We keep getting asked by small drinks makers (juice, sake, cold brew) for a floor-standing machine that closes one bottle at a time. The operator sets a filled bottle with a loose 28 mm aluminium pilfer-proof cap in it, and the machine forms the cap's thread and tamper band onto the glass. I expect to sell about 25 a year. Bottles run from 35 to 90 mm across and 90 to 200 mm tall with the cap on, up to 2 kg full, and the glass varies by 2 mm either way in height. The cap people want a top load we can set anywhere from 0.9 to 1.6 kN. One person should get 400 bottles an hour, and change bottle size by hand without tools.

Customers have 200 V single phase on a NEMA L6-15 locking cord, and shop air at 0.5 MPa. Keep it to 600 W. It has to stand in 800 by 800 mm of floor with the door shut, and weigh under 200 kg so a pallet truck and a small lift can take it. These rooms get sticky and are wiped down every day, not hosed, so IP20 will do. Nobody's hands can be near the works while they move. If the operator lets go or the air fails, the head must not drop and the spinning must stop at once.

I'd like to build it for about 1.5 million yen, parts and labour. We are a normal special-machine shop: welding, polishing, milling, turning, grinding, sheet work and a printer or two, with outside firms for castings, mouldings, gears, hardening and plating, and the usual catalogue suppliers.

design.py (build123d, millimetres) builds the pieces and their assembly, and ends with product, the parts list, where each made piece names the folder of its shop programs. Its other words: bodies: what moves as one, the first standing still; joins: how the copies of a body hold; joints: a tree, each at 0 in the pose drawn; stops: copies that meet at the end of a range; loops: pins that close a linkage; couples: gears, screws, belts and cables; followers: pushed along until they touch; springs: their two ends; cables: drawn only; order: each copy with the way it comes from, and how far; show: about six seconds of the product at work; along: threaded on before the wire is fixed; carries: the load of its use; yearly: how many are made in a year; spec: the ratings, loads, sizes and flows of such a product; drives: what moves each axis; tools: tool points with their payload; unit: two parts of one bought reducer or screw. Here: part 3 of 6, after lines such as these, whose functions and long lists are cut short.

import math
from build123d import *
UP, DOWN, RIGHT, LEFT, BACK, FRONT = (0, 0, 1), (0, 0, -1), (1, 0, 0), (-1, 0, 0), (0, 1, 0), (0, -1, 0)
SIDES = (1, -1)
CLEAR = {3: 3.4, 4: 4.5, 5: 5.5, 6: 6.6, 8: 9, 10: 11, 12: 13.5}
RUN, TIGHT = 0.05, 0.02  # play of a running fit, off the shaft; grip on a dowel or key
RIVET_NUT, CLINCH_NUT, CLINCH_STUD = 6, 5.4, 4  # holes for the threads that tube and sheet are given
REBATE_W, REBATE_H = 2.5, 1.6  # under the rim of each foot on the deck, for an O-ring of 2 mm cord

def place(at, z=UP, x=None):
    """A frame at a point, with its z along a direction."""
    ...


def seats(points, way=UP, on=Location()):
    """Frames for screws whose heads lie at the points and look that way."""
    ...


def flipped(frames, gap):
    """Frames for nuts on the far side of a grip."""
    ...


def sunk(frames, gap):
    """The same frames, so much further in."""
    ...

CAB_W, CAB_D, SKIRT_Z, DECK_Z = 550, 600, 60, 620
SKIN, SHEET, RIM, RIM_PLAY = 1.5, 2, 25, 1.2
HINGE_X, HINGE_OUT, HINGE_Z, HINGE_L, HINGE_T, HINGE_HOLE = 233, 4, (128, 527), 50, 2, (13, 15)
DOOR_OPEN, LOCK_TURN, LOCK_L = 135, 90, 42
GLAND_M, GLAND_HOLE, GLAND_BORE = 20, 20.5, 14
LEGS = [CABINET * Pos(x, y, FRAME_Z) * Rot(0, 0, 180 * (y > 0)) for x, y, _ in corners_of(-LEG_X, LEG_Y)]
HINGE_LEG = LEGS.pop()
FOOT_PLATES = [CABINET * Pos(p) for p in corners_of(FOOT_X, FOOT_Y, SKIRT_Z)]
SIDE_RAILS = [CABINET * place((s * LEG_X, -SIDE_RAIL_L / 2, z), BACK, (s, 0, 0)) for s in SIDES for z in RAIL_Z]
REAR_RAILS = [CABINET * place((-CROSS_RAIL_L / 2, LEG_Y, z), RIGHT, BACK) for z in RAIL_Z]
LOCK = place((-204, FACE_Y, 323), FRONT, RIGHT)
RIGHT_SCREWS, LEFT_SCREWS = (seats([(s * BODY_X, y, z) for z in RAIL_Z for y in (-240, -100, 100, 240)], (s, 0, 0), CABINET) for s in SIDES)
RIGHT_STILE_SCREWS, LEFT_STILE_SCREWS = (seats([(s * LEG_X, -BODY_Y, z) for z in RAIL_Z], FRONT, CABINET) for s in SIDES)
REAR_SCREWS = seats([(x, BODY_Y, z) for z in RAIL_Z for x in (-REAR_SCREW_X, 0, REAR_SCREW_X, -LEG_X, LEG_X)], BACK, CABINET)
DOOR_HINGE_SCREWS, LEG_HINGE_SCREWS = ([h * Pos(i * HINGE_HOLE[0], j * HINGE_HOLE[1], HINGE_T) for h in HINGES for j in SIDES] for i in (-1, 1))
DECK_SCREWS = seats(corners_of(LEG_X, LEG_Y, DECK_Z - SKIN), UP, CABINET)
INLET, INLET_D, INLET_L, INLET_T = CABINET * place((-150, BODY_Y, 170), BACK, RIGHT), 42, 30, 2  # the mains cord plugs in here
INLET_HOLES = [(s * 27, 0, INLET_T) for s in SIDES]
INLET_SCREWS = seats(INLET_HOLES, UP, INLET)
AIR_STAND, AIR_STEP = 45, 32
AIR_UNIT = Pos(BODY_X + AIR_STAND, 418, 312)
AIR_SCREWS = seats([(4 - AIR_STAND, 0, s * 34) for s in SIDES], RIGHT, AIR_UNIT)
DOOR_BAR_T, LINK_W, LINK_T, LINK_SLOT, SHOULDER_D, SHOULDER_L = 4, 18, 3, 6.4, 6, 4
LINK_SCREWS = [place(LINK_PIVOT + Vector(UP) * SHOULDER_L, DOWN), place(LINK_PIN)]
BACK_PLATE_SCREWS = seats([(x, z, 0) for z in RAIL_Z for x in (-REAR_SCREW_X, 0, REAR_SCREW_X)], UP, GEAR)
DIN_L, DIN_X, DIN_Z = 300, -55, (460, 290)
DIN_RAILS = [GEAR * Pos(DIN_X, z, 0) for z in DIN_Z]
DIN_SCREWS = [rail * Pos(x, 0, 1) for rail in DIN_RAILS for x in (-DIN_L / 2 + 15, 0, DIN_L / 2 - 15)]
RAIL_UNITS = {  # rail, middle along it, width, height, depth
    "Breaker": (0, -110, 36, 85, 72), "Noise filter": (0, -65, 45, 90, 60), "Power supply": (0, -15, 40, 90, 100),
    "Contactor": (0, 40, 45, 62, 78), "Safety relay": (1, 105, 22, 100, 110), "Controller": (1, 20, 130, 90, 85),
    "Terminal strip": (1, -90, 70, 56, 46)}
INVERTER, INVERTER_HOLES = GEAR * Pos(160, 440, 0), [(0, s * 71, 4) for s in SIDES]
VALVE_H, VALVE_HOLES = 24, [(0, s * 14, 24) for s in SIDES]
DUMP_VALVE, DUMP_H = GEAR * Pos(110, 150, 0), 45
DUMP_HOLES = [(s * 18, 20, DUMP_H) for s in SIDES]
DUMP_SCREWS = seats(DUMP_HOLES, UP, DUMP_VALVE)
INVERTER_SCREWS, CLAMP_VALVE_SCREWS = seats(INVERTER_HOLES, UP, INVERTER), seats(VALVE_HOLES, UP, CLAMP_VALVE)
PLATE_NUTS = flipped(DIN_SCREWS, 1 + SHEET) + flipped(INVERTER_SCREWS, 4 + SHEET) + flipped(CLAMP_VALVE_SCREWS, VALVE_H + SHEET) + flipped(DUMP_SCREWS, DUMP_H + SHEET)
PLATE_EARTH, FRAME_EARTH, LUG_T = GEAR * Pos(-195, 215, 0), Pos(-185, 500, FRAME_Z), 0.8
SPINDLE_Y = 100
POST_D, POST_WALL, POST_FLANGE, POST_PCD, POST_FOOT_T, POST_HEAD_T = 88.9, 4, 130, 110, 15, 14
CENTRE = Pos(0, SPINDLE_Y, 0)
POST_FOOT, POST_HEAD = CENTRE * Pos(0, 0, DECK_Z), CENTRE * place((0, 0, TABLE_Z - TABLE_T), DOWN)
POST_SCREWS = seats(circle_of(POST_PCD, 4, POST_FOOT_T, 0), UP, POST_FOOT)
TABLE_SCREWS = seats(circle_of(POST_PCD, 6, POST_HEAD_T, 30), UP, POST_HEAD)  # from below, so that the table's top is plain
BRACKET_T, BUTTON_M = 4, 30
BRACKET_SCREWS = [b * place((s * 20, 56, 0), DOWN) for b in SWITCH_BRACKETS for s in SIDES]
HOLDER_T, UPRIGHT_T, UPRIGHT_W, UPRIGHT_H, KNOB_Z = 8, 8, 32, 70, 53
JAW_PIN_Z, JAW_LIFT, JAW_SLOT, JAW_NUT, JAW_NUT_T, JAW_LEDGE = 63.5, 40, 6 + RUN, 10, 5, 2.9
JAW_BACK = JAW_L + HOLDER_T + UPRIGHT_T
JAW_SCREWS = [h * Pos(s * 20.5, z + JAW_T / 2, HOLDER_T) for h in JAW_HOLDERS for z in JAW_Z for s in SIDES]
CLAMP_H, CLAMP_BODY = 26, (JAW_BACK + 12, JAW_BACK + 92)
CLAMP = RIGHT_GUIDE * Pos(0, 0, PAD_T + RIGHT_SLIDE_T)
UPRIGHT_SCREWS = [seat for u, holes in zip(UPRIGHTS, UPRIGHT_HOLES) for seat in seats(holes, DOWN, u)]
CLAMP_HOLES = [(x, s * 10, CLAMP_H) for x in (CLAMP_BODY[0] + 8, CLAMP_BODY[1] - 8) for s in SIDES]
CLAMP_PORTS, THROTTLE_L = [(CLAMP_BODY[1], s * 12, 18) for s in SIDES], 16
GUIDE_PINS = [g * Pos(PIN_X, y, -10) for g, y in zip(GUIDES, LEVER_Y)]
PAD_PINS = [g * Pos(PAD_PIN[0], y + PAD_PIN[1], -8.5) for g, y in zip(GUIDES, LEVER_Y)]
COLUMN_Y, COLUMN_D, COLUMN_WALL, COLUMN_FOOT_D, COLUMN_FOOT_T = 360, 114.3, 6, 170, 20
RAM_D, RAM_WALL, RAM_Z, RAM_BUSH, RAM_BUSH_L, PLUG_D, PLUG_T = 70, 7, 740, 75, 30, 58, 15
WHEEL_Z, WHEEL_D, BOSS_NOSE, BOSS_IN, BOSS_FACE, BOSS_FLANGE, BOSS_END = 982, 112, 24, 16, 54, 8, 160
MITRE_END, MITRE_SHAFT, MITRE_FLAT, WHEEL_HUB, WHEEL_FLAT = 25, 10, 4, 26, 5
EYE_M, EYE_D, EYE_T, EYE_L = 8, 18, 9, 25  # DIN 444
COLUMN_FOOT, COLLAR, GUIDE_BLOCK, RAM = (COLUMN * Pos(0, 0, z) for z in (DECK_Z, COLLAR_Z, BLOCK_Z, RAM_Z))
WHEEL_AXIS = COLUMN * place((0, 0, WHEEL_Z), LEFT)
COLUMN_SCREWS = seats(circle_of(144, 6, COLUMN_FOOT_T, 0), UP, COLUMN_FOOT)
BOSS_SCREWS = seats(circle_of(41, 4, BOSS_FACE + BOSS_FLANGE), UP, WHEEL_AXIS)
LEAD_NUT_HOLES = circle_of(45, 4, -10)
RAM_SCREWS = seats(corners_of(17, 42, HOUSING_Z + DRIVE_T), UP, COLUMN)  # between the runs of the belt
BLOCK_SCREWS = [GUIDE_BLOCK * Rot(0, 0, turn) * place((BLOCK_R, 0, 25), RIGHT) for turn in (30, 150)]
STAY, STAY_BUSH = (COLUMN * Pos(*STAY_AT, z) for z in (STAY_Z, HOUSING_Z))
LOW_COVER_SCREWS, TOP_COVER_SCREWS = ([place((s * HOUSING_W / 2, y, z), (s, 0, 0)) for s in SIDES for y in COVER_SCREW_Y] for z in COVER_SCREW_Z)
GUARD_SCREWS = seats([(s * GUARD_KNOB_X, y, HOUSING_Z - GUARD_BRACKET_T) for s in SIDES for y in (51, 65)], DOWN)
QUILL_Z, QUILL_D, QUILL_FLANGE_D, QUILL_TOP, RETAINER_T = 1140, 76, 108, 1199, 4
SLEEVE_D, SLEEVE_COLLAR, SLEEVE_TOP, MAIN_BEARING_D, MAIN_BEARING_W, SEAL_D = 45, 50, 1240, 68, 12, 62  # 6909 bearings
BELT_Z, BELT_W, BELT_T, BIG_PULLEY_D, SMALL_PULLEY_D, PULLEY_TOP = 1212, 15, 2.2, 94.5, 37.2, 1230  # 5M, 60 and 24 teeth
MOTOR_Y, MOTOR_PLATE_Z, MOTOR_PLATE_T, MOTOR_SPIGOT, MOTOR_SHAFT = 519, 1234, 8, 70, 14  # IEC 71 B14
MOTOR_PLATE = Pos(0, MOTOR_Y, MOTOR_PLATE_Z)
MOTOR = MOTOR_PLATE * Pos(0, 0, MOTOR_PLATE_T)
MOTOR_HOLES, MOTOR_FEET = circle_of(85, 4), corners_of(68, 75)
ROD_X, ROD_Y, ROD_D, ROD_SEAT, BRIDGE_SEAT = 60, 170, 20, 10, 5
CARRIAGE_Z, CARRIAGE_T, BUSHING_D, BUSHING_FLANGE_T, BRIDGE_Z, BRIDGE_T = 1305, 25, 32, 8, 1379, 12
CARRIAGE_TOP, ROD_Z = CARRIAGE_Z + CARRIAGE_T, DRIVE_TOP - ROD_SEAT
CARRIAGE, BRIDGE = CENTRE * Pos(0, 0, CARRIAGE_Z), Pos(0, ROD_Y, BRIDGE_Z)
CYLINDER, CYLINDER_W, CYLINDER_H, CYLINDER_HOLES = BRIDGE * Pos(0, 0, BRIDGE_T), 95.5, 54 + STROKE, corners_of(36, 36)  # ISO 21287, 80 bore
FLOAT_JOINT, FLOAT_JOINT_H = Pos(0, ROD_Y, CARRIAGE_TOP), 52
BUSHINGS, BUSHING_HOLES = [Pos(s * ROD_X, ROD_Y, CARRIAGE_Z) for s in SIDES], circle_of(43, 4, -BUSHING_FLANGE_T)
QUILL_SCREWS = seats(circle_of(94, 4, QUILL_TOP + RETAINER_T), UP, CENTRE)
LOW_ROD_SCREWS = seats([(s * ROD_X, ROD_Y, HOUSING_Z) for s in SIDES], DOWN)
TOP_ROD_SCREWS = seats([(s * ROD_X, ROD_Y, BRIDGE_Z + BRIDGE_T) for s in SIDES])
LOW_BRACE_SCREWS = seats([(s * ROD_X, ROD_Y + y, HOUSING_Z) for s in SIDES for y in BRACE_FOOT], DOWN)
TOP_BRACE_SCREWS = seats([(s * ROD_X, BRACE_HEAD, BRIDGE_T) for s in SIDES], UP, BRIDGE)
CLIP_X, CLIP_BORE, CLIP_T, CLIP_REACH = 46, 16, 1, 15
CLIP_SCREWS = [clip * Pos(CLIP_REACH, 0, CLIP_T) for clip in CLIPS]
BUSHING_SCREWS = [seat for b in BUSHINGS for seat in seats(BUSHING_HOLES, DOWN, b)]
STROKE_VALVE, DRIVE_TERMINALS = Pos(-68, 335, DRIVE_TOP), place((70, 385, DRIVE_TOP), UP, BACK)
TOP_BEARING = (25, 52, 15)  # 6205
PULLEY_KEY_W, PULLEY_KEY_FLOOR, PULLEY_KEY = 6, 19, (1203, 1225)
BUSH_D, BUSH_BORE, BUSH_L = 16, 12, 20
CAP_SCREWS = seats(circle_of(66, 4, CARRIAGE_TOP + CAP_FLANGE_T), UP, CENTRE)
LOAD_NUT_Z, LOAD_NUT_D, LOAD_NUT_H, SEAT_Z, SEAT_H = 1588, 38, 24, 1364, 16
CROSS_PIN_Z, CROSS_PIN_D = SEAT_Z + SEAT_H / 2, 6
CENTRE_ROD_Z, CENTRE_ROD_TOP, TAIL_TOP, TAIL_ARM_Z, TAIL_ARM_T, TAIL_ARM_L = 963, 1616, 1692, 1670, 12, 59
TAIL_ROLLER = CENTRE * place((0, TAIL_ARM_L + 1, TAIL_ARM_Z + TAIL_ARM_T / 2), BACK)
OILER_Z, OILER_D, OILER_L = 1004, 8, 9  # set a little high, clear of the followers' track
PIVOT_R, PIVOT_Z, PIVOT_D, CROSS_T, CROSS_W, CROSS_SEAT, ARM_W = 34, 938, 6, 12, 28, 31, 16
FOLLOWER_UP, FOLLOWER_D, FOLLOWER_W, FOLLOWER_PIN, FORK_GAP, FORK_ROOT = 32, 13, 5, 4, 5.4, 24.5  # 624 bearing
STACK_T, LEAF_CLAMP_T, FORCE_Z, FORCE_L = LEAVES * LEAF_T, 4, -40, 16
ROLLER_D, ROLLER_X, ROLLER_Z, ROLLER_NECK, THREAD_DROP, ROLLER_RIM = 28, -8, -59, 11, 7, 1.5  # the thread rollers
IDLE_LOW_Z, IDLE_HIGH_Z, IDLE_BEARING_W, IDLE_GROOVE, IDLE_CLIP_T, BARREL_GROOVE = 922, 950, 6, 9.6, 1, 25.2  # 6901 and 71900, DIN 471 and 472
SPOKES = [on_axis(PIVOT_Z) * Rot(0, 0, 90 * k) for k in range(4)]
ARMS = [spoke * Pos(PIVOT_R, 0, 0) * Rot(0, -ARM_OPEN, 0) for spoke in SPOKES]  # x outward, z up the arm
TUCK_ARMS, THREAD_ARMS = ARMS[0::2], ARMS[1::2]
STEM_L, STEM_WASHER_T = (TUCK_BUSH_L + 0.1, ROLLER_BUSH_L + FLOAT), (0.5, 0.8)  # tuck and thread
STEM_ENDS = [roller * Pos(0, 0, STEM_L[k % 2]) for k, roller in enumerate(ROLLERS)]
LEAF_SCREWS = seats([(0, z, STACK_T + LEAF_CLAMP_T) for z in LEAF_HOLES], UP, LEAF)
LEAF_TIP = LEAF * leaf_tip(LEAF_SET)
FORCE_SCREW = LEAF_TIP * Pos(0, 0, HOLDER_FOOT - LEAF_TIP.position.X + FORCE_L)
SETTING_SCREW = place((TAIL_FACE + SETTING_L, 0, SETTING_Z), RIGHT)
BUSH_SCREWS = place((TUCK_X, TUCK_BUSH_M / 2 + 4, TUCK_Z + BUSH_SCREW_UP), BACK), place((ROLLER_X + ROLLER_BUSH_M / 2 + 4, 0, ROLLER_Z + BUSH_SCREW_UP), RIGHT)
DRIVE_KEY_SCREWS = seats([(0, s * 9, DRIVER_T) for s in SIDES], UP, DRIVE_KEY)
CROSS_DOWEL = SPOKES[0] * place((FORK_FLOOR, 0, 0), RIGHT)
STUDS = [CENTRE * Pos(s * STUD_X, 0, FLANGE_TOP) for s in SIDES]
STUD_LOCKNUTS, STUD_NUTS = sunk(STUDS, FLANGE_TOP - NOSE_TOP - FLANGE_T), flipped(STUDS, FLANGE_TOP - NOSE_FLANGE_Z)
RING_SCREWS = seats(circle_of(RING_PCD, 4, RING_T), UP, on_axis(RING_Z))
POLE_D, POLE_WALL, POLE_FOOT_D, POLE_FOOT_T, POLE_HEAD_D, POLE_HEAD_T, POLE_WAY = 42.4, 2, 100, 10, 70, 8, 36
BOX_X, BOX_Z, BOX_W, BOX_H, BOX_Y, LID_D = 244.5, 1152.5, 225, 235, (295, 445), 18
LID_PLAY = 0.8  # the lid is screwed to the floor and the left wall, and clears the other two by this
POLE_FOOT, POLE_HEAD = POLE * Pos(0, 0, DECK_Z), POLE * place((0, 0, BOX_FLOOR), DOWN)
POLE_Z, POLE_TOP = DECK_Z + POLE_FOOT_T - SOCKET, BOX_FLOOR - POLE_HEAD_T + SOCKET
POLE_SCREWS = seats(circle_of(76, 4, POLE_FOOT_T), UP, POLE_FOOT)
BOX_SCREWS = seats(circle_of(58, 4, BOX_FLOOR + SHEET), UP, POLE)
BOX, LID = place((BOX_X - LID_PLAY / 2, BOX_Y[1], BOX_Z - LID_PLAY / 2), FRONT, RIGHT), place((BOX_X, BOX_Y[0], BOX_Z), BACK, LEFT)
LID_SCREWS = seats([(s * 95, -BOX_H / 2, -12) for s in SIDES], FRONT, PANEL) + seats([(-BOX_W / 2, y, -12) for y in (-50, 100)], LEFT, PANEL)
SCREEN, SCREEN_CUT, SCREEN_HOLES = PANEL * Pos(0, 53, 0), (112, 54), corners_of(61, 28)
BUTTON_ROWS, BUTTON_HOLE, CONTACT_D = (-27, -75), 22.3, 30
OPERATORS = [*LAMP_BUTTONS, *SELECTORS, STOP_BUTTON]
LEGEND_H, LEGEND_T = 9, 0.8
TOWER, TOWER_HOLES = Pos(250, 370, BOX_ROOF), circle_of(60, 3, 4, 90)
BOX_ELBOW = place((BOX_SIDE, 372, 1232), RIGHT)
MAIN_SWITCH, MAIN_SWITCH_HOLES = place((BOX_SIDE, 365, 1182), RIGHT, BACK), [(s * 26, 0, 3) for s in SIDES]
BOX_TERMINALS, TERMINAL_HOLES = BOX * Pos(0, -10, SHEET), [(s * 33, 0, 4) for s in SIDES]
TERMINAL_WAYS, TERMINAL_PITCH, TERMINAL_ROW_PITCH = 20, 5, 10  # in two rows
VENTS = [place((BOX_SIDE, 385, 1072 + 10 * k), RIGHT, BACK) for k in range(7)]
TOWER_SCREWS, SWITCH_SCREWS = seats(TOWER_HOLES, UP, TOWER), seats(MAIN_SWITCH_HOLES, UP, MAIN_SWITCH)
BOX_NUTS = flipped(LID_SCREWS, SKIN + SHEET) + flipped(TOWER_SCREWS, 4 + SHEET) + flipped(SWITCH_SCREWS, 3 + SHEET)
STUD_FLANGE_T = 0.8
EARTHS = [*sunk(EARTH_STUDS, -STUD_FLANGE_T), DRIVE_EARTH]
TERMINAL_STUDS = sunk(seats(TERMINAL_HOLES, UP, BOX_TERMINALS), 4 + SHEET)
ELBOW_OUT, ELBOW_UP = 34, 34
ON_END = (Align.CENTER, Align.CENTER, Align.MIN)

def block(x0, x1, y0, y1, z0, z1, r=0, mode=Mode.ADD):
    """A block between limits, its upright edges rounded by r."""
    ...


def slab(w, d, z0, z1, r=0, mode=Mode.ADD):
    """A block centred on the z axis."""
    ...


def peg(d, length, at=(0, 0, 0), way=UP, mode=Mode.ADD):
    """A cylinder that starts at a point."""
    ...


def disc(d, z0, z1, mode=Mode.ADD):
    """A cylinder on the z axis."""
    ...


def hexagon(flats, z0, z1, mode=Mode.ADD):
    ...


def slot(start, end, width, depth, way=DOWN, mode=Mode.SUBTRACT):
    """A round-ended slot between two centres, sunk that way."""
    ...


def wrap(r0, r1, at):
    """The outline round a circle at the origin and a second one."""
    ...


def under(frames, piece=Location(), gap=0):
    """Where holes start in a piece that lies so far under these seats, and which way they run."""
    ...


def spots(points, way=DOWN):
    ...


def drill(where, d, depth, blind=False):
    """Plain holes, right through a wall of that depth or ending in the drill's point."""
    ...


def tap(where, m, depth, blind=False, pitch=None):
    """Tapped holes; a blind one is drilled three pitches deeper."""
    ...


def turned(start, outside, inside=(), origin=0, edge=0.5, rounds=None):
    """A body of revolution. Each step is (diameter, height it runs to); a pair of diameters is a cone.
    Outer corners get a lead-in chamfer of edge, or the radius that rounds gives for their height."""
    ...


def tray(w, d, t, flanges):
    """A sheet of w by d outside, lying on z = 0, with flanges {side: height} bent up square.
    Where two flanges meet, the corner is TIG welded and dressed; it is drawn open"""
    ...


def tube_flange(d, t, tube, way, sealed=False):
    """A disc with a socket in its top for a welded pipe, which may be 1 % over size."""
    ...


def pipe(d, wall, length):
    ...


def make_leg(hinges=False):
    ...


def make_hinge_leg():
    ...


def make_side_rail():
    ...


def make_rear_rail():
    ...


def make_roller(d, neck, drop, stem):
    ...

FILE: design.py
def make_thread_roller():
    return make_roller(ROLLER_D, ROLLER_NECK, THREAD_DROP, STEM_L[1])


# Control box
def make_pole_foot():
    with BuildPart() as foot:
        tube_flange(POLE_FOOT_D, POLE_FOOT_T, POLE_D, POLE_WAY, sealed=True)
        drill(under(POLE_SCREWS, POLE_FOOT), CLEAR[8], POLE_FOOT_T)
    return foot.part


def make_pole_tube():
    with BuildPart() as tube:
        pipe(POLE_D, POLE_WALL, POLE_TOP - POLE_Z)
    return tube.part


def make_pole_head():
    with BuildPart() as head:
        tube_flange(POLE_HEAD_D, POLE_HEAD_T, POLE_D, POLE_WAY)
        tap(under(BOX_SCREWS, POLE_HEAD, SHEET), 6, POLE_HEAD_T)
    return head.part


def make_control_box():
    with BuildPart() as box:
        tray(BOX_W - 2 * SKIN - LID_PLAY, BOX_H - 2 * SKIN - LID_PLAY, SHEET, dict.fromkeys((RIGHT, LEFT, BACK, FRONT), BOX_Y[1] - BOX_Y[0] - 4))
        drill(under([POLE_HEAD], BOX), POLE_WAY, SHEET)
        drill(under(BOX_SCREWS, BOX), CLEAR[6], SHEET)
        drill(under([BOX_ELBOW, TOWER], BOX), GLAND_HOLE, SHEET)
        drill(under([MAIN_SWITCH], BOX), 30, SHEET)
        for at, way in under(VENTS, BOX):
            slot(at - Vector(0, 0, 38), at + Vector(0, 0, 38), 4, SHEET, way)
        drill(under(BOX_NUTS, BOX), CLINCH_NUT, SHEET)
        drill(under(TERMINAL_STUDS, BOX, -SHEET), CLINCH_STUD, SHEET)
    return box.part


def make_box_lid():
    with BuildPart() as lid:
        tray(BOX_W, BOX_H, SKIN, dict.fromkeys((RIGHT, LEFT, BACK, FRONT), LID_D))
        x, y, _ = (LID.inverse() * SCREEN).position
        block(x - SCREEN_CUT[0] / 2, x + SCREEN_CUT[0] / 2, y - SCREEN_CUT[1] / 2, y + SCREEN_CUT[1] / 2, 0, SKIN, 1, Mode.SUBTRACT)
        drill(under(seats(SCREEN_HOLES, UP, SCREEN), LID), CLEAR[3], SKIN)
        drill(under(OPERATORS, LID), BUTTON_HOLE, SKIN)
        drill(under(LID_SCREWS, LID), CLEAR[4], SKIN)
    return lid.part


# Standard parts
CAP_HEAD = {3: 5.5, 4: 7, 5: 8.5, 6: 10, 8: 13, 10: 16}
BUTTON_HEAD = {3: (5.7, 1.65), 4: (7.6, 2.2), 5: (9.5, 2.75), 6: (10.5, 3.3)}
HEX_HEAD = {4: 2.8, 5: 3.5, 6: 4}
NUT = {4: (7, 3.2), 5: (8, 4.7), 6: (10, 5.2), 8: (13, 6.8), 12: (18, 10.8), 16: (24, 14.8)}
NYLON_RING = {4: (6.6, 5), 12: (16.9, 14.4)}
E_CLIP = {4: (9, 0.7)}
BEARINGS = {"624": (4, 13, 5), "625": (5, 16, 5), "6002": (15, 32, 9), "6205": TOP_BEARING, "6901": (12, 24, IDLE_BEARING_W),
            "6909": (SLEEVE_D, MAIN_BEARING_D, MAIN_BEARING_W), "71900": (10, 22, IDLE_BEARING_W)}

def make_standard(name):
    """A screw, nut, washer, pin or clip by its designation."""
    kind, size = name.split()
    m, length = (*map(int, size.lstrip("M").split("x")), 0)[:2]
    with BuildPart() as part:
        if kind in ("ISO4762", "ISO7380", "ISO10642", "ISO4017", "ISO4026", "ROD"):
            disc(m, -length, 0)
        if kind == "ISO4762":
            disc(CAP_HEAD[m], 0, m)
            hexagon(0.8 * m, 0.45 * m, m, Mode.SUBTRACT)
        elif kind == "ISO7380":
            d, high = BUTTON_HEAD[m]
            turned(0, [(d, 0.15 * high), ((d, 0.85 * d), 0.5 * high), ((0.85 * d, 0.45 * d), high)], edge=0)
            hexagon(0.55 * m, 0.3 * high, high, Mode.SUBTRACT)
        elif kind == "ISO10642":
            turned(-0.62 * m, [((m, 2.24 * m), 0)], edge=0)
            hexagon(0.6 * m, -0.4 * m, 0, Mode.SUBTRACT)
        elif kind == "ISO4026":
            hexagon(0.5 * m, -0.4 * m, 0, Mode.SUBTRACT)
        elif kind == "ISO4017":
            hexagon(NUT[m][0], 0, HEX_HEAD[m])
        elif kind in ("ISO4032", "ISO4035", "ISO10511"):
            hexagon(NUT[m][0], 0, m / 2 if kind == "ISO4035" else NUT[m][1])
            if kind == "ISO10511":
                disc(NYLON_RING[m][0], 0, NYLON_RING[m][1])
            disc(m, 0, 2 * m, Mode.SUBTRACT)
        elif kind == "CLINCH":
            turned(-0.9, [(CLINCH_NUT, 0), (7.9, 2)], [(m, 2)], edge=0)
        elif kind == "ISO7089":
            pipe(2 * m, (m - 0.4) / 2, 1.6)
        elif kind in ("ISO2338", "STUD"):
            disc(m, 0, length)
        elif kind == "ORING":
            Torus((m + length) / 2, length / 2)
        elif kind == "DIN6799":
            d, t = E_CLIP[m]
            pipe(d, (d - m) / 2, t)
            block(0, d, -0.4 * m, 0.4 * m, 0, t, mode=Mode.SUBTRACT)
    return part.part


def make_ring(d, bore, length):
    """A plain bush, washer, shim, spacer or seal; the long ones have a lead-in."""
    with BuildPart() as ring:
        turned(0, [(d, length)], [(bore, length)], edge=0.3 * (length > 4))
    return ring.part


def make_inner_ring(size):
    bore, d, width = BEARINGS[size]
    return make_ring(bore + 0.32 * (d - bore), bore, width)


def make_outer_ring(size):
    bore, d, width = BEARINGS[size]
    return make_ring(d, bore + 0.32 * (d - bore) + 0.08, width)


def make_key(width, high, ends):
    with BuildPart() as key:
        slot((0, 0, width / 2), (0, 0, ends[1] - ends[0] - width / 2), width, high, RIGHT, Mode.ADD)
    return key.part


def make_locknut(m, d, face, high):
    with BuildPart() as nut:
        turned(0, [((face, d), 2), (d, high)], [(m, high)], edge=0)
        with PolarLocations(d / 2, 4):
            Box(4, 5, 3 * high, mode=Mode.SUBTRACT)
    return nut.part


def make_thin_nut(m, flats):
    with BuildPart() as nut:
        hexagon(flats, 0, 5)
        disc(m, 0, 5, Mode.SUBTRACT)
    return nut.part


def make_circlip():
    with BuildPart() as clip:
        pipe(BARREL_GROOVE, 2.6, 1.2)
        block(0, 20, -3, 3, 0, 1.2, mode=Mode.SUBTRACT)
    return clip.part


def make_shaft_clip(groove, width, t):
    with BuildPart() as clip:
        pipe(groove + 2 * width, width, t)
        block(0, groove, -groove / 14, groove / 14, 0, t, mode=Mode.SUBTRACT)
    return clip.part


def make_oiler():
    with BuildPart() as oiler:
        turned(-OILER_L, [(OILER_D, 0)], edge=0.4)
        disc(3, -0.5, 0, Mode.SUBTRACT)
    return oiler.part


def make_grease_nipple():
    with BuildPart() as nipple:
        turned(-4, [(6, 0), (4.5, 7), (6.5, 9), ((6.5, 4), 10.5)], edge=0)
        hexagon(7, 0, 3)
    return nipple.part


def make_force_nut():
    with BuildPart() as nut:  # its knurl is left plain
        turned(0, [(16, 4)], [(4, 4)], edge=0.4)
    return nut.part


def make_weld_stud():
    with BuildPart() as stud:
        turned(0, [(5.5, STUD_FLANGE_T), (4, 10)], edge=0)
    return stud.part


def make_earth_lug():
    with BuildPart() as lug:
        disc(8, 0, LUG_T)
        block(0, 9, -2, 2, 0, LUG_T)
        block(7, 14, -2.2, 2.2, 0, 4, 1)
        disc(4.3, 0, LUG_T, Mode.SUBTRACT)
    return lug.part


def make_rivet_nut():
    with BuildPart() as nut:  # drawn without its flush head and the bulge that sets it
        turned(-10.5, [(RIVET_NUT, 0)], [(4, 0)], edge=0)
    return nut.part


def make_shoulder_screw(m, length, shoulder, head_d, head_t):
    top = shoulder + head_t
    with BuildPart() as screw:
        turned(-length, [(m, 0), (SHOULDER_D, shoulder), (head_d, top)], edge=0.3)
        hexagon(3, top - 2.5, top, Mode.SUBTRACT)
    return screw.part


def make_cable_bush():
    with BuildPart() as bush:
        turned(-7, [(POLE_WAY, 0), (POLE_WAY + 5, 2)], [(POLE_WAY - 4, 2)])
    return bush.part


def make_cable_clip():
    outer = CLIP_BORE + 2 * CLIP_T
    with BuildPart() as clip:
        block(0, CLIP_REACH + 5, -5, 5, 0, CLIP_T)
        peg(outer, 10, (0, -5, outer / 2 + 0.2), BACK)
        peg(CLIP_BORE, 10, (0, -5, outer / 2 + 0.2), BACK, Mode.SUBTRACT)
        drill(spots([(CLIP_REACH, 0, CLIP_T)]), CLEAR[4], CLIP_T)
    return clip.part


def make_ram_cap():
    bore = RAM_D - 2 * RAM_WALL
    with BuildPart() as cap:
        turned(-12, [(bore - 1, -9), (bore + 0.6, -7), (bore - 1, -5), (bore + 0.6, -3), (bore - 1, 0), (RAM_D - 2, 3)], edge=0)
        disc(bore - 6, -12, 0, Mode.SUBTRACT)
    return cap.part


# Bought units
def make_foot():
    with BuildPart() as foot:
        turned(0, [(54, 4), (56, 9), ((56, 40), 15), ((40, 22), 19), (20, 29), (16, 95)], edge=1)
    return foot.part


def make_gland():
    with BuildPart() as gland:
        turned(-9, [(GLAND_M, 0), (22, 8), (27, 24), ((27, 18), 30)], [(GLAND_BORE, 30)])
        hexagon(25, 0, 5)
        hexagon(26, 8, 19)
        disc(GLAND_BORE, -9, 30, Mode.SUBTRACT)
    return gland.part


def make_gland_insert(ways, squeeze):
    with BuildPart() as insert:
        disc(GLAND_BORE + squeeze, 14, 24)  # drawn before the cap nut squeezes it, by a tenth of its wall
        for x, y, d in ways:
            peg(d, 10, (x, y, 14), mode=Mode.SUBTRACT)
    return insert.part


def make_hinge_leaf(side):
    """The frame's leaf (side 1) has the pin and the outer knuckles, the door's the middle one."""
    half, middle = HINGE_L / 2, 9
    with BuildPart() as leaf:
        block(*sorted((0.2 * side, 20 * side)), -half, half, 0, HINGE_T, 2)
        own, other = [(-half, -middle), (middle, half)], [(0.1 - middle, middle - 0.1)]
        own, other = (own, other) if side > 0 else (other, own)
        for y0, y1 in other:
            block(-4.5, 4.5, y0 - 0.1, y1 + 0.1, 0, HINGE_T, mode=Mode.SUBTRACT)
        for y0, y1 in own:
            peg(7, y1 - y0, (0, y0, HINGE_OUT), BACK)
        peg(3.5 if side > 0 else 3.6, HINGE_L, (0, -half, HINGE_OUT), BACK, Mode.ADD if side > 0 else Mode.SUBTRACT)
        drill(spots([(side * HINGE_HOLE[0], s * HINGE_HOLE[1], HINGE_T) for s in SIDES]), CLEAR[4], HINGE_T)
    return leaf.part


def make_lock_barrel():
    with BuildPart() as barrel:
        turned(1 - LOCK_L, [(GLAND_M, 0), (32, 2), ((32, 26), 6)], [(12.1, 6)], edge=0)
    return barrel.part


def make_lock_plug():
    with BuildPart() as plug:
        turned(-LOCK_L, [(12, 6.1), (17, 9)])
        slab(7, 7, -LOCK_L - 3, -LOCK_L)
        slab(3, 18, 9, 24, 1)
        disc(5, -LOCK_L - 3, -LOCK_L + 7, Mode.SUBTRACT)
    return plug.part


def make_lock_tongue():
    with BuildPart() as tongue:
        block(-40, 10, -9, 9, 0, 3, 5)
        slab(7.05, 7.05, 0, 3, mode=Mode.SUBTRACT)
    return tongue.part


AIR_OUTLET = (12 - AIR_STAND, -2 * AIR_STEP, -24)


def make_air_unit():
    with BuildPart() as unit:
        for s in SIDES:
            block(-20, 20, s * AIR_STEP - 20, s * AIR_STEP + 20, -22, 26, 6)
        slab(34, 2 * AIR_STEP, -19, 19)
        block(-AIR_STAND, 0, -8, 8, -16, 16)
        block(-AIR_STAND, 4 - AIR_STAND, -10, 10, -43, 43)
        drill(under(AIR_SCREWS, AIR_UNIT), CLEAR[5], 4)
        peg(18, 22, (0, -AIR_STEP - 20, 0), FRONT)
        peg(13, AIR_STAND - 4, (0, AIR_OUTLET[1], 0), LEFT)
        peg(12, -AIR_OUTLET[2], AIR_OUTLET, UP)
        peg(13, 28, (0, AIR_STEP + 20, 0), BACK)  # inlet plug, G1/4
    return unit.part


def make_air_knob():
    with BuildPart() as knob:
        turned(0, [(44, 16), ((36, 32), 54)], edge=2)
        slab(56, 14, 4, 14, 4)
    return knob.part


def make_air_bowl():
    with BuildPart() as bowl:
        turned(-74, [((22, 33), -64), (33, -10), (38, 0)])
    return bowl.part


def make_air_drain():
    with BuildPart() as drain:
        turned(-22, [((11, 17), -17), (17, 0)])
    return drain.part


def make_regulator_knob():
    with BuildPart() as knob:
        turned(0, [(24, 8), (31, 34)], edge=3)
    return knob.part


def make_air_gauge():
    with BuildPart() as gauge:
        turned(0, [(42, 14)], edge=1.5)
        disc(36, 13, 14, Mode.SUBTRACT)
    return gauge.part


def make_din_rail():
    with BuildPart() as rail:  # EN 60715, 35 x 7.5
        slab(DIN_L, 27, 0, 7.5)
        slab(DIN_L, 35, 6.5, 7.5)
        slab(DIN_L, 25, 1, 7.5, mode=Mode.SUBTRACT)
        drill(under(DIN_SCREWS[:3], DIN_RAILS[0]), CLEAR[4], 1)
    return rail.part


def make_rail_unit(name):
    w, h, d = RAIL_UNITS[name][2:]
    with BuildPart() as unit:
        slab(w, h, 4, 0.65 * d)
        slab(w, 0.55 * h, 0.65 * d, d)
        slab(w, 33.8, 4, 7.5, mode=Mode.SUBTRACT)
        slab(w, 35, 6.5, 7.5, mode=Mode.SUBTRACT)
        for k in range(w // 9):  # terminal screws
            for s in SIDES:
                peg(5, 3, (9 * k - 4.5 * (w // 9 - 1), s * 0.39 * h, 0.65 * d), DOWN, Mode.SUBTRACT)
    return unit.part


def make_inverter():
    with BuildPart() as inverter:
        slab(68, 154, 0, 4, 3)
        slab(68, 128, 4, 118, 3)
        block(-26, 26, 5, 50, 118, 124, 3)
        drill(spots(INVERTER_HOLES), CLEAR[4], 4)
    return inverter.part


def make_valve():
    with BuildPart() as valve:
        block(-9, 9, -26, 26, 0, VALVE_H)
        block(-8, 8, 26, 62, 0, VALVE_H + 6, 2)
        drill(spots(VALVE_HOLES), CLEAR[4], VALVE_H)
        for y in (-22, 0, 22):
            peg(8, 8, (0, y, VALVE_H))
        peg(12, 8, (0, -26, VALVE_H / 2), FRONT)
    return valve.part


DUMP_INLET, DUMP_OUTLET, DUMP_PLUG = (0, -15, DUMP_H + 8), (32, -15, VALVE_H / 2), (0, 52, 25)
SUPPLY_PORT, SWITCH_PLUG = (-24, -15, 25), (20, 0, 36)  # the pressure switch's port in the dump valve, and where its lead leaves it
PRESSURE_SWITCH = DUMP_VALVE * place(SUPPLY_PORT, LEFT, BACK)


def make_dump_valve():
    with BuildPart() as valve:
        slab(48, 60, 0, DUMP_H, 2)
        block(-22, 22, 30, DUMP_PLUG[1], 5, 40, 2)  # both coils, with their spool switches
        peg(14, 8, DUMP_INLET, DOWN)
        peg(14, 8, DUMP_OUTLET, LEFT)
        peg(16, 22, (0, -30, 25), FRONT)  # silencer
        drill(spots(DUMP_HOLES), CLEAR[4], DUMP_H)
        drill(spots([SUPPLY_PORT], RIGHT), PORT_D, 8)
    return valve.part


def make_pressure_switch():
    with BuildPart() as switch:
        turned(-6, [(PORT_D, 0), (24, 46)])
        peg(12, SWITCH_PLUG[0], (0, 0, SWITCH_PLUG[2]), RIGHT)
    return switch.part


def make_terminal_block():
    with BuildPart() as strip:
        slab(76, 20, 0, 4, 2)
        slab(54, 20, 4, 20)
        with GridLocations(TERMINAL_PITCH, TERMINAL_ROW_PITCH, TERMINAL_WAYS // 2, 2):
            peg(3.5, 3, (0, 0, 20), DOWN, Mode.SUBTRACT)
        drill(spots(TERMINAL_HOLES), CLEAR[4], 4)
    return strip.part


def make_start_button():
    with BuildPart() as button:
        with BuildSketch(Plane.XZ) as hood:
            with BuildLine():
                Polyline((32, 44), (32, 0), (-32, 0), (-32, 44))
                ThreePointArc((-32, 44), (0, 73), (32, 44))
            make_face()
            offset(amount=-3.5, mode=Mode.SUBTRACT)
        extrude(amount=24, both=True)
        slab(58, 44, 2, 34, 8)
        peg(26, 48, (0, -24, 34), BACK, Mode.SUBTRACT)
        disc(BUTTON_M, -13, 0)
    return button.part


def make_jaw_knob():
    with BuildPart() as knob:
        turned(-HOLDER_T - UPRIGHT_T, [(6, 0), (14, 4), (22, 14)], edge=1)
        with PolarLocations(11.5, 12):
            Cylinder(1.5, 14, align=ON_END, mode=Mode.SUBTRACT)
    return knob.part


def make_jaw_nut():
    with BuildPart() as nut:
        slab(JAW_NUT, JAW_NUT, 0, JAW_NUT_T)
        disc(6, 0, JAW_NUT_T, Mode.SUBTRACT)
    return nut.part


def make_star_knob(m, length):
    with BuildPart() as knob:
        with BuildSketch(Plane.XY.offset(7)) as star:
            RegularPolygon(2 * m + 5, 4)
            fillet(star.vertices(), 5)
        extrude(amount=11)
        chamfer(knob.edges().group_by(Axis.Z)[-1], 2)
        turned(-length, [(m, 0), (15, 7)])
    return knob.part


def make_clamp_lever():
    with BuildPart() as lever:
        turned(-20, [(6, 0), (13, 8), (14, 24)], edge=0.8)
        with BuildSketch(Plane.XZ) as side:
            Polygon((0, 15), (46, 24), (46, 30), (0, 23), align=None)
            fillet(side.vertices().group_by(Axis.X)[-1], 2.5)
        extrude(amount=4, both=True)
    return lever.part


CLAMP_RODS = ((-21, 8), (0, 6), (21, 8))


def make_clamp_cylinder():
    with BuildPart() as body:
        block(*CLAMP_BODY, -29, 29, 0, CLAMP_H)
        for y in (-19, 19):  # switch grooves
            block(*CLAMP_BODY, y - 2, y + 2, CLAMP_H - 3, CLAMP_H, mode=Mode.SUBTRACT)
        for y, d in CLAMP_RODS:
            peg(d + 0.06, 78, (CLAMP_BODY[0], y, CLAMP_H / 2), RIGHT, Mode.SUBTRACT)
        drill(spots(CLAMP_PORTS, LEFT), 5, 5)
        drill(spots(CLAMP_HOLES), CLEAR[4], CLAMP_H)
    return body.part


def make_clamp_throttle():
    with BuildPart() as throttle:
        turned(-3.5, [(5, 0), (9, THROTTLE_L)])
        peg(6, 14, (0, 0, 7), RIGHT)  # the needle and its lock nut
    return throttle.part


def make_clamp_rod():
    with BuildPart() as rod:
        block(JAW_BACK, JAW_BACK + 8, -28, 28, 2, CLAMP_H - 2)
        for y, d in CLAMP_RODS:
            peg(d, 80, (JAW_BACK + 8, y, CLAMP_H / 2), RIGHT)
        drill(under(UPRIGHT_SCREWS[:2], CLAMP, UPRIGHT_T), 4, 8)
    return rod.part


def make_lead_screw():
    top = WHEEL_Z - MITRE_END - DECK_Z
    with BuildPart() as screw:  # Tr20x4, its ends machined by the supplier
        turned(-16, [(12, 0), (15, 9), (20, top), (MITRE_SHAFT - RUN, top + 15)])
        block(MITRE_FLAT, 8, -8, 8, top + 1, top + 15, mode=Mode.SUBTRACT)
    return screw.part


def make_lead_nut():
    with BuildPart() as nut:
        turned(-10, [(58, 0), (32 - RUN, 30)], [(20.1, 30)])
        drill(spots(LEAD_NUT_HOLES, UP), CLEAR[5], 10)
    return nut.part


def make_mitre_case():
    with BuildPart() as case:
        slab(38, 38, -19, 19)
        for way in (UP, LEFT):
            peg(15.1, 9, Vector(way) * 10, way, Mode.SUBTRACT)
            peg(20.2, 4.7, Vector(way) * 6.4, way, Mode.SUBTRACT)
        disc(BOSS_NOSE, BOSS_IN, 19, Mode.SUBTRACT)
    return case.part


def make_mitre_wheel():
    with BuildPart() as wheel:
        turned(6.5, [((12, 20), 10.5), (20, 11), (15, MITRE_END)], edge=0)
        disc(MITRE_SHAFT, MITRE_END - 15, MITRE_END, Mode.SUBTRACT)
        block(MITRE_FLAT + 0.03, 5.5, -3.5, 3.5, MITRE_END - 15, MITRE_END - 2)
    return wheel.part


WHEEL_SCREW = WHEEL_AXIS * place((WHEEL_FLAT + 8, 0, BOSS_END + 8), RIGHT)


def make_handwheel():
    face = BOSS_END + WHEEL_HUB
    with BuildPart() as wheel:
        turned(BOSS_END + 0.2, [(28, face - 8), (WHEEL_D - 14, face - 4), (28, face)], [(BUSH_BORE, face)])
        with Locations((0, 0, face - 6)):
            Torus(WHEEL_D / 2 - 7, 7)
        peg(5, 9, (14, 0, BOSS_END + 8), LEFT, Mode.SUBTRACT)
        peg(12, 8, (-36, 0, face - 4))
    return wheel.part


def make_wheel_handle():
    with BuildPart() as handle:
        turned(0, [(12, 8), ((12, 17), 28), (17, 42)], rounds={42: 5})
    return handle.part


def pulley(d, hub, bore, start, end, upper_flange):
    """A toothed pulley with a flange under the belt, and perhaps one over it; its teeth are left plain"""
    top = BELT_Z + BELT_W + 0.5
    turned(start, [(hub, BELT_Z - 2), (d + 7, BELT_Z - 0.5), (d, top), *[(d + 7, top + 1.5)] * upper_flange, (hub, end)], [(bore, end)], BELT_Z, edge=0)


def make_spindle_pulley():
    with BuildPart() as wheel:
        pulley(BIG_PULLEY_D, 52, SLEEVE_D, QUILL_TOP, PULLEY_TOP, upper_flange=False)
        block(-PULLEY_KEY_FLOOR - PULLEY_KEY_W - 0.2, 0, -PULLEY_KEY_W / 2, PULLEY_KEY_W / 2, -20, 20, mode=Mode.SUBTRACT)
    return wheel.part


PULLEY_SCREW = place((-MOTOR_SHAFT / 2 - 6, MOTOR_Y, BELT_Z + 21.5), LEFT)


def make_motor_pulley():
    with BuildPart() as wheel:
        pulley(SMALL_PULLEY_D, 28, MOTOR_SHAFT, BELT_Z - 2.5, BELT_Z + 26, upper_flange=True)
        block(0, 9.2, -2.5, 2.5, -3, 26, mode=Mode.SUBTRACT)
        peg(5, 8, (-14, 0, 21.5), RIGHT, Mode.SUBTRACT)
    return wheel.part


def make_belt():
    far = (0, MOTOR_Y - SPINDLE_Y)
    with BuildPart() as belt:
        extrude(wrap(BIG_PULLEY_D / 2 + BELT_T, SMALL_PULLEY_D / 2 + BELT_T, far), BELT_W, dir=UP)
        extrude(wrap(BIG_PULLEY_D / 2, SMALL_PULLEY_D / 2, far), BELT_W, dir=UP, mode=Mode.SUBTRACT)
    return belt.part


def make_motor():
    with BuildPart() as motor:
        turned(-2.5, [(MOTOR_SPIGOT - RUN, 0), (105, 12), ((105, 114), 24), (114, 150), (138, 234), ((138, 116), 248)])  # brake and fan lie under the cowl
        with Locations((0, 0, 88)):
            with PolarLocations(60, 20):
                Box(14, 2.5, 116)
        block(-40, 40, -108, -52, 45, 125, 6)
        disc(MOTOR_SHAFT + 0.06, -3, 30, Mode.SUBTRACT)
        disc(60, 30, 130, Mode.SUBTRACT)
        drill(spots(MOTOR_HOLES, UP), 6, 11)
    return motor.part


def make_motor_rotor():
    with BuildPart() as rotor:
        turned(-30, [(MOTOR_SHAFT, 30.1), (59.4, 129.9)])
        slot((4, 0, -25), (4, 0, -9), 5, 5, RIGHT, Mode.ADD)
    return rotor.part


def make_guide_bushing():
    with BuildPart() as bushing:
        slab(42, 42, -BUSHING_FLANGE_T, 0, 4)
        disc(BUSHING_D, 0, 72)
        disc(ROD_D + 0.08, -BUSHING_FLANGE_T, 72, Mode.SUBTRACT)
        drill(spots(BUSHING_HOLES, UP), CLEAR[5], BUSHING_FLANGE_T)
    return bushing.part


CYLINDER_PORTS, PORT_D, PORT_PITCH = [(0, CYLINDER_W / 2, z) for z in (19, CYLINDER_H - 19)], 9.7, 0.907  # G1/8
CHECK_VALVES = [CYLINDER * place(port, BACK, LEFT) for port in CYLINDER_PORTS]
CHECK_INLET, CHECK_TEE, CHECK_PILOT = (22, 0, 10), (-16, 0, 10), (-16, 0, 22)
ROD_END = CARRIAGE_TOP + FLOAT_JOINT_H - BRIDGE_Z - BRIDGE_T


def make_stroke_cylinder():
    with BuildPart() as body:
        slab(CYLINDER_W, CYLINDER_W, 0, CYLINDER_H, 8)
        block(CYLINDER_W / 2 - 4, CYLINDER_W, -2.5, 2.5, 0, CYLINDER_H, mode=Mode.SUBTRACT)
        disc(20.05, 0, CYLINDER_H - 10, Mode.SUBTRACT)
        drill(spots(CYLINDER_HOLES, UP), 10, 17)
        drill(spots(CYLINDER_PORTS, FRONT), PORT_D, 8)
    return body.part


def make_check_valve():
    with BuildPart() as valve:  # it lets air out of its end of the cylinder only while the other end is fed
        turned(-6, [(PORT_D, 0), (14, 27), (7, 36)])
        peg(12, CHECK_INLET[0], CHECK_INLET, LEFT)
        for port in (CHECK_TEE, CHECK_PILOT):
            peg(8, -port[0], port, RIGHT)
    return valve.part


def make_piston_rod():
    with BuildPart() as rod:
        turned(ROD_END, [(20, CYLINDER_H - 10)])
        disc(12, ROD_END, ROD_END + 20, Mode.SUBTRACT)
    return rod.part


def make_reed_switch():
    with BuildPart() as switch:
        block(0, 6, -2.5, 2.5, 0, 26)
    return switch.part


def make_stay_eye():
    with BuildPart() as eye:
        disc(EYE_M, -EYE_L, 0)
        peg(EYE_D, EYE_T, (-EYE_T / 2, 0, 0), RIGHT)
        peg(EYE_M, EYE_T, (-EYE_T / 2, 0, 0), RIGHT, Mode.SUBTRACT)
    return eye.part


def make_float_joint():
    with BuildPart() as joint:
        turned(-CARRIAGE_T - 13, [(12, 0), (24, 8), (28, FLOAT_JOINT_H - 8), (20, FLOAT_JOINT_H), (12, FLOAT_JOINT_H + 15)])
    return joint.part


def make_screen():
    with BuildPart() as screen:
        slab(132, 68, 0, 6, 3)
        slab(SCREEN_CUT[0] - 1, SCREEN_CUT[1] - 1, -30, 0, 2)
        slab(108, 40, 5, 6, mode=Mode.SUBTRACT)
        drill(spots(SCREEN_HOLES, UP), 3, 5)
    return screen.part


def make_screen_glass():
    with BuildPart() as glass:
        slab(108, 40, 5, 5.8)
    return glass.part


def make_lamp_button():
    with BuildPart() as button:
        turned(-12, [(22, 0), (29, 8), (24, 13)], rounds={13: 2})
    return button.part


def make_selector():
    with BuildPart() as selector:
        turned(-12, [(22, 0), (26, 5), (19, 11)])
        slab(6, 19, 11, 22, 2.5)
    return selector.part


def make_stop_button():
    with BuildPart() as button:
        turned(-12, [(22, 0), (29, 10), (20, 18), (40, 26), ((40, 24), 31)], edge=1)
    return button.part


def make_legend_plate(width):
    with BuildPart() as plate:
        slab(width, LEGEND_H, 0, LEGEND_T, 1)
    return plate.part


def make_contact_block():
    with BuildPart() as contact:
        slab(30, 38, -CONTACT_D, -SKIN, 3)
        disc(22, -14, 0, Mode.SUBTRACT)
    return contact.part


def make_main_switch():
    with BuildPart() as switch:
        slab(62, 34, 0, 3, 3)
        slab(42, 28, 3, 13, 2)
        slab(14, 18, 13, 19, 2)
        disc(28, -30, 0)
        drill(spots(MAIN_SWITCH_HOLES), CLEAR[4], 3)
    return switch.part


TOWER_LEVELS = (310, 342, 376, 383)


def make_tower_pole():
    with BuildPart() as pole:
        turned(-6, [(GLAND_M, 0), (80, 4), (32, 54), (17, 276), (24, 288), (34, TOWER_LEVELS[0])])
        disc(10, -6, 20, Mode.SUBTRACT)
        drill(spots(TOWER_HOLES), CLEAR[4], 4)
    return pole.part


def make_tower_tier(k):
    with BuildPart() as tier:
        turned(TOWER_LEVELS[k], [(34, TOWER_LEVELS[k + 1])])
    return tier.part


ELBOW_R = 24


def make_elbow():
    with BuildPart() as elbow:
        with BuildLine() as way:
            Line((0, 0, -10), (0, 0, ELBOW_OUT - ELBOW_R))
            TangentArc((0, 0, ELBOW_OUT - ELBOW_R), (ELBOW_R, 0, ELBOW_OUT), tangent=UP)
            Line((ELBOW_R, 0, ELBOW_OUT), (ELBOW_UP, 0, ELBOW_OUT))
        with BuildSketch(Plane.XY.offset(-10)):
            Circle(12)
        sweep(path=way.wire())
        disc(25, -10, 0, Mode.SUBTRACT)
        disc(GLAND_M, -10, 0)
        hexagon(30, 0, 8)
        peg(32, 14, (ELBOW_UP, 0, ELBOW_OUT), LEFT)
        with BuildSketch(Plane.XY.offset(-10)):
            Circle(8.5)
        sweep(path=way.wire(), mode=Mode.SUBTRACT)
        peg(21, 8, (ELBOW_UP, 0, ELBOW_OUT), LEFT, Mode.SUBTRACT)
        disc(18, -10, -7)  # sealing insert, with a way for each lead
        peg(7.4, 3, (0, 4, -10), mode=Mode.SUBTRACT)
        slot((-3.3, -3.4, -10), (3.3, -3.4, -10), 6.6, 3, UP)
    return elbow.part


def make_mains_inlet():
    floor = -18
    with BuildPart() as inlet:  # NEMA L6-15P, its curved blades drawn flat
        turned(-INLET_L, [(INLET_D, 0), (66, INLET_T)], edge=0.5)
        disc(INLET_D - 4, floor, INLET_T, Mode.SUBTRACT)
        with Locations((0, 0, floor)):
            with PolarLocations(8.5, 3):
                Box(1.6, 7, 16, align=ON_END)
        drill(spots(INLET_HOLES), CLEAR[4], INLET_T)
    return inlet.part


def on_spindle(z):
    return CENTRE * Pos(0, 0, z)


PIVOTS = [s * place((PIVOT_R, -CROSS_W / 2, 0), BACK) for s in SPOKES]
FOLLOWERS = [arm * place((0, -FOLLOWER_W / 2, FOLLOWER_UP), BACK) for arm in ARMS]
STAY_END = STAY * place((0, 0, -EYE_T), DOWN)
MOTOR_WASHERS = seats(MOTOR_FEET, UP, MOTOR)
PANEL_SCREWS = RIGHT_SCREWS + RIGHT_STILE_SCREWS + LEFT_SCREWS + LEFT_STILE_SCREWS
RIVET_NUTS = sunk(PANEL_SCREWS + REAR_SCREWS, SKIN) + sunk(LEG_HINGE_SCREWS, HINGE_T + SKIN) + sunk(BACK_PLATE_SCREWS, SHEET) + LINK_SCREWS[1:]
# Every screw on the motor, carriage, spindle, head and door stay is set with threadlocker, and the setting screws have a nylon patch
# The screws and glands that go through the deck are set with thread sealant
HARDWARE = {
    "Foot nut": ("ISO4032 M16", flipped(FOOT_PLATES, 0)),
    "Deck screw": ("ISO10642 M8x25", DECK_SCREWS),
    "Panel screw": ("ISO7380 M4x12", PANEL_SCREWS),
    "Rear screw": ("ISO7380 M4x12", REAR_SCREWS),
    "Inlet screw": ("ISO7380 M4x8", INLET_SCREWS),
    "Inlet nut": ("ISO4032 M4", flipped(INLET_SCREWS, INLET_T + SKIN)),
    "Door screw": ("ISO7380 M4x8", DOOR_HINGE_SCREWS),
    "Door nut": ("ISO4032 M4", flipped(DOOR_HINGE_SCREWS, HINGE_T + SKIN)),
    "Hinge screw": ("ISO7380 M4x12", LEG_HINGE_SCREWS),
    "Door stay nut": ("ISO10511 M4", flipped(LINK_SCREWS[:1], DOOR_BAR_T)),
    "Tongue screw": ("ISO7380 M5x8", flipped([LOCK], LOCK_L + 3)),
    "Air screw": ("ISO4762 M5x12", AIR_SCREWS),
    "Air nut": ("ISO4032 M5", flipped(AIR_SCREWS, 4 + SKIN)),
    "Back plate screw": ("ISO7380 M4x12", BACK_PLATE_SCREWS),
    "Plate nut": ("CLINCH M4", PLATE_NUTS),
    "Rail screw": ("ISO7380 M4x6", DIN_SCREWS),
    "Earth nut": ("ISO4032 M4", sunk(EARTHS[:4], -2 * LUG_T)),
    "Earth screw": ("ISO4762 M4x8", sunk(EARTHS[4:], -2 * LUG_T)),
    "Inverter screw": ("ISO4762 M4x10", INVERTER_SCREWS),
    "Clamp valve screw": ("ISO4762 M4x30", CLAMP_VALVE_SCREWS),
    "Dump valve screw": ("ISO4762 M4x50", DUMP_SCREWS),
    "Post screw": ("ISO4762 M8x30", POST_SCREWS),
    **{f"{name} seal": (f"ORING {d - 2 * REBATE_W:g}x2", [foot * Pos(0, 0, REBATE_H / 2)])
       for name, d, foot in (("Post", POST_FLANGE, POST_FOOT), ("Column", COLUMN_FOOT_D, COLUMN_FOOT), ("Pole", POLE_FOOT_D, POLE_FOOT))},
    "Table screw": ("ISO4017 M5x20", TABLE_SCREWS),
    "Bracket screw": ("ISO4762 M5x10", BRACKET_SCREWS),
    "Guide pin": ("ISO2338 6x20", GUIDE_PINS),
    "Pad pin": ("ISO2338 4x12", PAD_PINS),
    "Jaw screw": ("ISO4762 M4x20", JAW_SCREWS),
    "Upright screw": ("ISO10642 M4x16", UPRIGHT_SCREWS),
    "Clamp screw": ("ISO4762 M4x30", seats(CLAMP_HOLES, UP, CLAMP)),
    "Column screw": ("ISO4762 M10x35", COLUMN_SCREWS),
    "Block screw": ("ISO4026 M8x10", BLOCK_SCREWS),
    "Boss screw": ("ISO4762 M5x16", BOSS_SCREWS),
    "Wheel screw": ("ISO4026 M5x8", [WHEEL_SCREW]),
    "Lead nut screw": ("ISO4762 M5x20", seats(LEAD_NUT_HOLES, DOWN, RAM)),
    "Lead screw nut": ("ISO10511 M12", flipped([COLUMN_FOOT], 0)),
    "Ram screw": ("ISO4762 M10x30", RAM_SCREWS),
    "Stay washer": ("ISO7089 M6", [STAY_END]),
    "Stay screw": ("ISO4762 M6x20", sunk([STAY_END], -1.6)),
    "Low cover screw": ("ISO7380 M4x10", LOW_COVER_SCREWS),
    "Top cover screw": ("ISO7380 M4x6", TOP_COVER_SCREWS),
    "Hood nut": ("CLINCH M4", flipped(TOP_COVER_SCREWS, SKIN + SHEET)),
    "Guard screw": ("ISO4762 M5x16", GUARD_SCREWS),
    "Retainer screw": ("ISO4762 M6x25", QUILL_SCREWS),
    "Low rod screw": ("ISO4762 M8x25", LOW_ROD_SCREWS),
    "Top rod screw": ("ISO4762 M8x20", TOP_ROD_SCREWS),
    "Low brace screw": ("ISO4762 M10x40", LOW_BRACE_SCREWS),
    "Top brace screw": ("ISO4762 M10x30", TOP_BRACE_SCREWS),

    "Clip screw": ("ISO7380 M4x8", CLIP_SCREWS),
    "Cylinder screw": ("ISO4762 M10x25", seats(CYLINDER_HOLES, DOWN, BRIDGE)),
    "Stroke valve screw": ("ISO4762 M4x30", seats(VALVE_HOLES, UP, STROKE_VALVE)),
    "Drive terminal screw": ("ISO4762 M4x10", seats(TERMINAL_HOLES, UP, DRIVE_TERMINALS)),
    "Motor screw": ("ISO4762 M6x16", seats(MOTOR_HOLES, DOWN, MOTOR_PLATE)),
    "Motor washer": ("ISO7089 M8", MOTOR_WASHERS),
    "Motor bolt": ("ISO4762 M8x70", [w * Pos(0, 0, 1.6) for w in MOTOR_WASHERS]),
    "Pulley screw": ("ISO4026 M5x6", [PULLEY_SCREW]),
    "Bushing screw": ("ISO4762 M5x20", BUSHING_SCREWS),
    "Joint nut": ("ISO4032 M12", flipped([FLOAT_JOINT], CARRIAGE_T)),
    "Cap screw": ("ISO4762 M6x20", CAP_SCREWS),
    "Nose stud": ("ROD M8x45", STUDS),
    "Stud locknut": ("ISO4032 M8", STUD_LOCKNUTS),
    "Stud nut": ("ISO4032 M8", STUD_NUTS),
    "Cross pin": ("ISO2338 6x32", [CENTRE * place((-16, 0, CROSS_PIN_Z), RIGHT)]),
    "Load nut screw": ("ISO4026 M5x10", [CENTRE * place((0, LOAD_NUT_D / 2, LOAD_NUT_Z + LOAD_NUT_H / 2), BACK)]),
    "Tail rod": ("ROD M8x90", [on_spindle(TAIL_TOP)]),
    "Tail nut": ("ISO4035 M8", [on_spindle(TAIL_ARM_Z - 4), on_spindle(TAIL_ARM_Z + TAIL_ARM_T)]),
    "Tail screw": ("ISO4762 M5x16", [TAIL_ROLLER * Pos(0, 0, BEARINGS["625"][2])]),
    "Pivot clip": ("DIN6799 4", [p * Pos(0, 0, CROSS_W + 0.1) for p in PIVOTS]),
    "Follower pin": ("ISO2338 4x16", [arm * place((0, -ARM_W / 2, FOLLOWER_UP), BACK) for arm in ARMS]),
    "Cross dowel": ("ISO2338 4x8", sunk([CROSS_DOWEL], 9.5)),
    "Drive key screw": ("ISO10642 M4x10", DRIVE_KEY_SCREWS),
    "Setting screw": ("ISO4017 M4x8", [arm * SETTING_SCREW for arm in ARMS]),
    "Force screw": ("ISO4026 M4x16", [arm * FORCE_SCREW for arm in ARMS]),
    "Leaf nut": ("ISO4035 M4", flipped([arm * LEAF_TIP for arm in ARMS], 0)),
    "Force locknut": ("ISO4032 M4", [arm * LEAF_TIP * Pos(0, 0, STACK_T) for arm in THREAD_ARMS]),
    "Bush screw": ("ISO4026 M4x4", [arm * BUSH_SCREWS[k % 2] for k, arm in enumerate(ARMS)]),
    "Leaf screw": ("ISO7380 M4x16", [arm * seat for arm in ARMS for seat in LEAF_SCREWS]),
    "Roller screw": ("ISO7380 M3x6", [end * Pos(0, 0, STEM_WASHER_T[k % 2]) for k, end in enumerate(STEM_ENDS)]),
    "Ring screw": ("ISO4762 M3x30", RING_SCREWS),
    "Pole screw": ("ISO4762 M8x25", POLE_SCREWS),
    "Box screw": ("ISO4017 M6x10", BOX_SCREWS),
    "Lid screw": ("ISO4762 M4x6", LID_SCREWS),
    "Box nut": ("CLINCH M4", BOX_NUTS),
    "Screen screw": ("ISO4762 M3x6", flipped(seats(SCREEN_HOLES, UP, SCREEN), SKIN)),
    "Tower screw": ("ISO7380 M4x10", TOWER_SCREWS),
    "Switch screw": ("ISO7380 M4x8", SWITCH_SCREWS),
    "Terminal stud": ("STUD M4x10", TERMINAL_STUDS),
    "Terminal nut": ("ISO4032 M4", seats(TERMINAL_HOLES, UP, BOX_TERMINALS)),
}


def copies(piece, frames):
    return [frame * piece for frame in frames]


def hardware(name):
    return copies(make_standard(HARDWARE[name][0]), HARDWARE[name][1])


if __name__ == "__main__":
    assembly = Compound(children=[
        *copies(make_leg(), LEGS),  # Leg
        HINGE_LEG * make_hinge_leg(),  # Hinge leg-1
        *copies(make_side_rail(), SIDE_RAILS),  # Side rail
        *copies(make_rear_rail(), REAR_RAILS),  # Rear rail
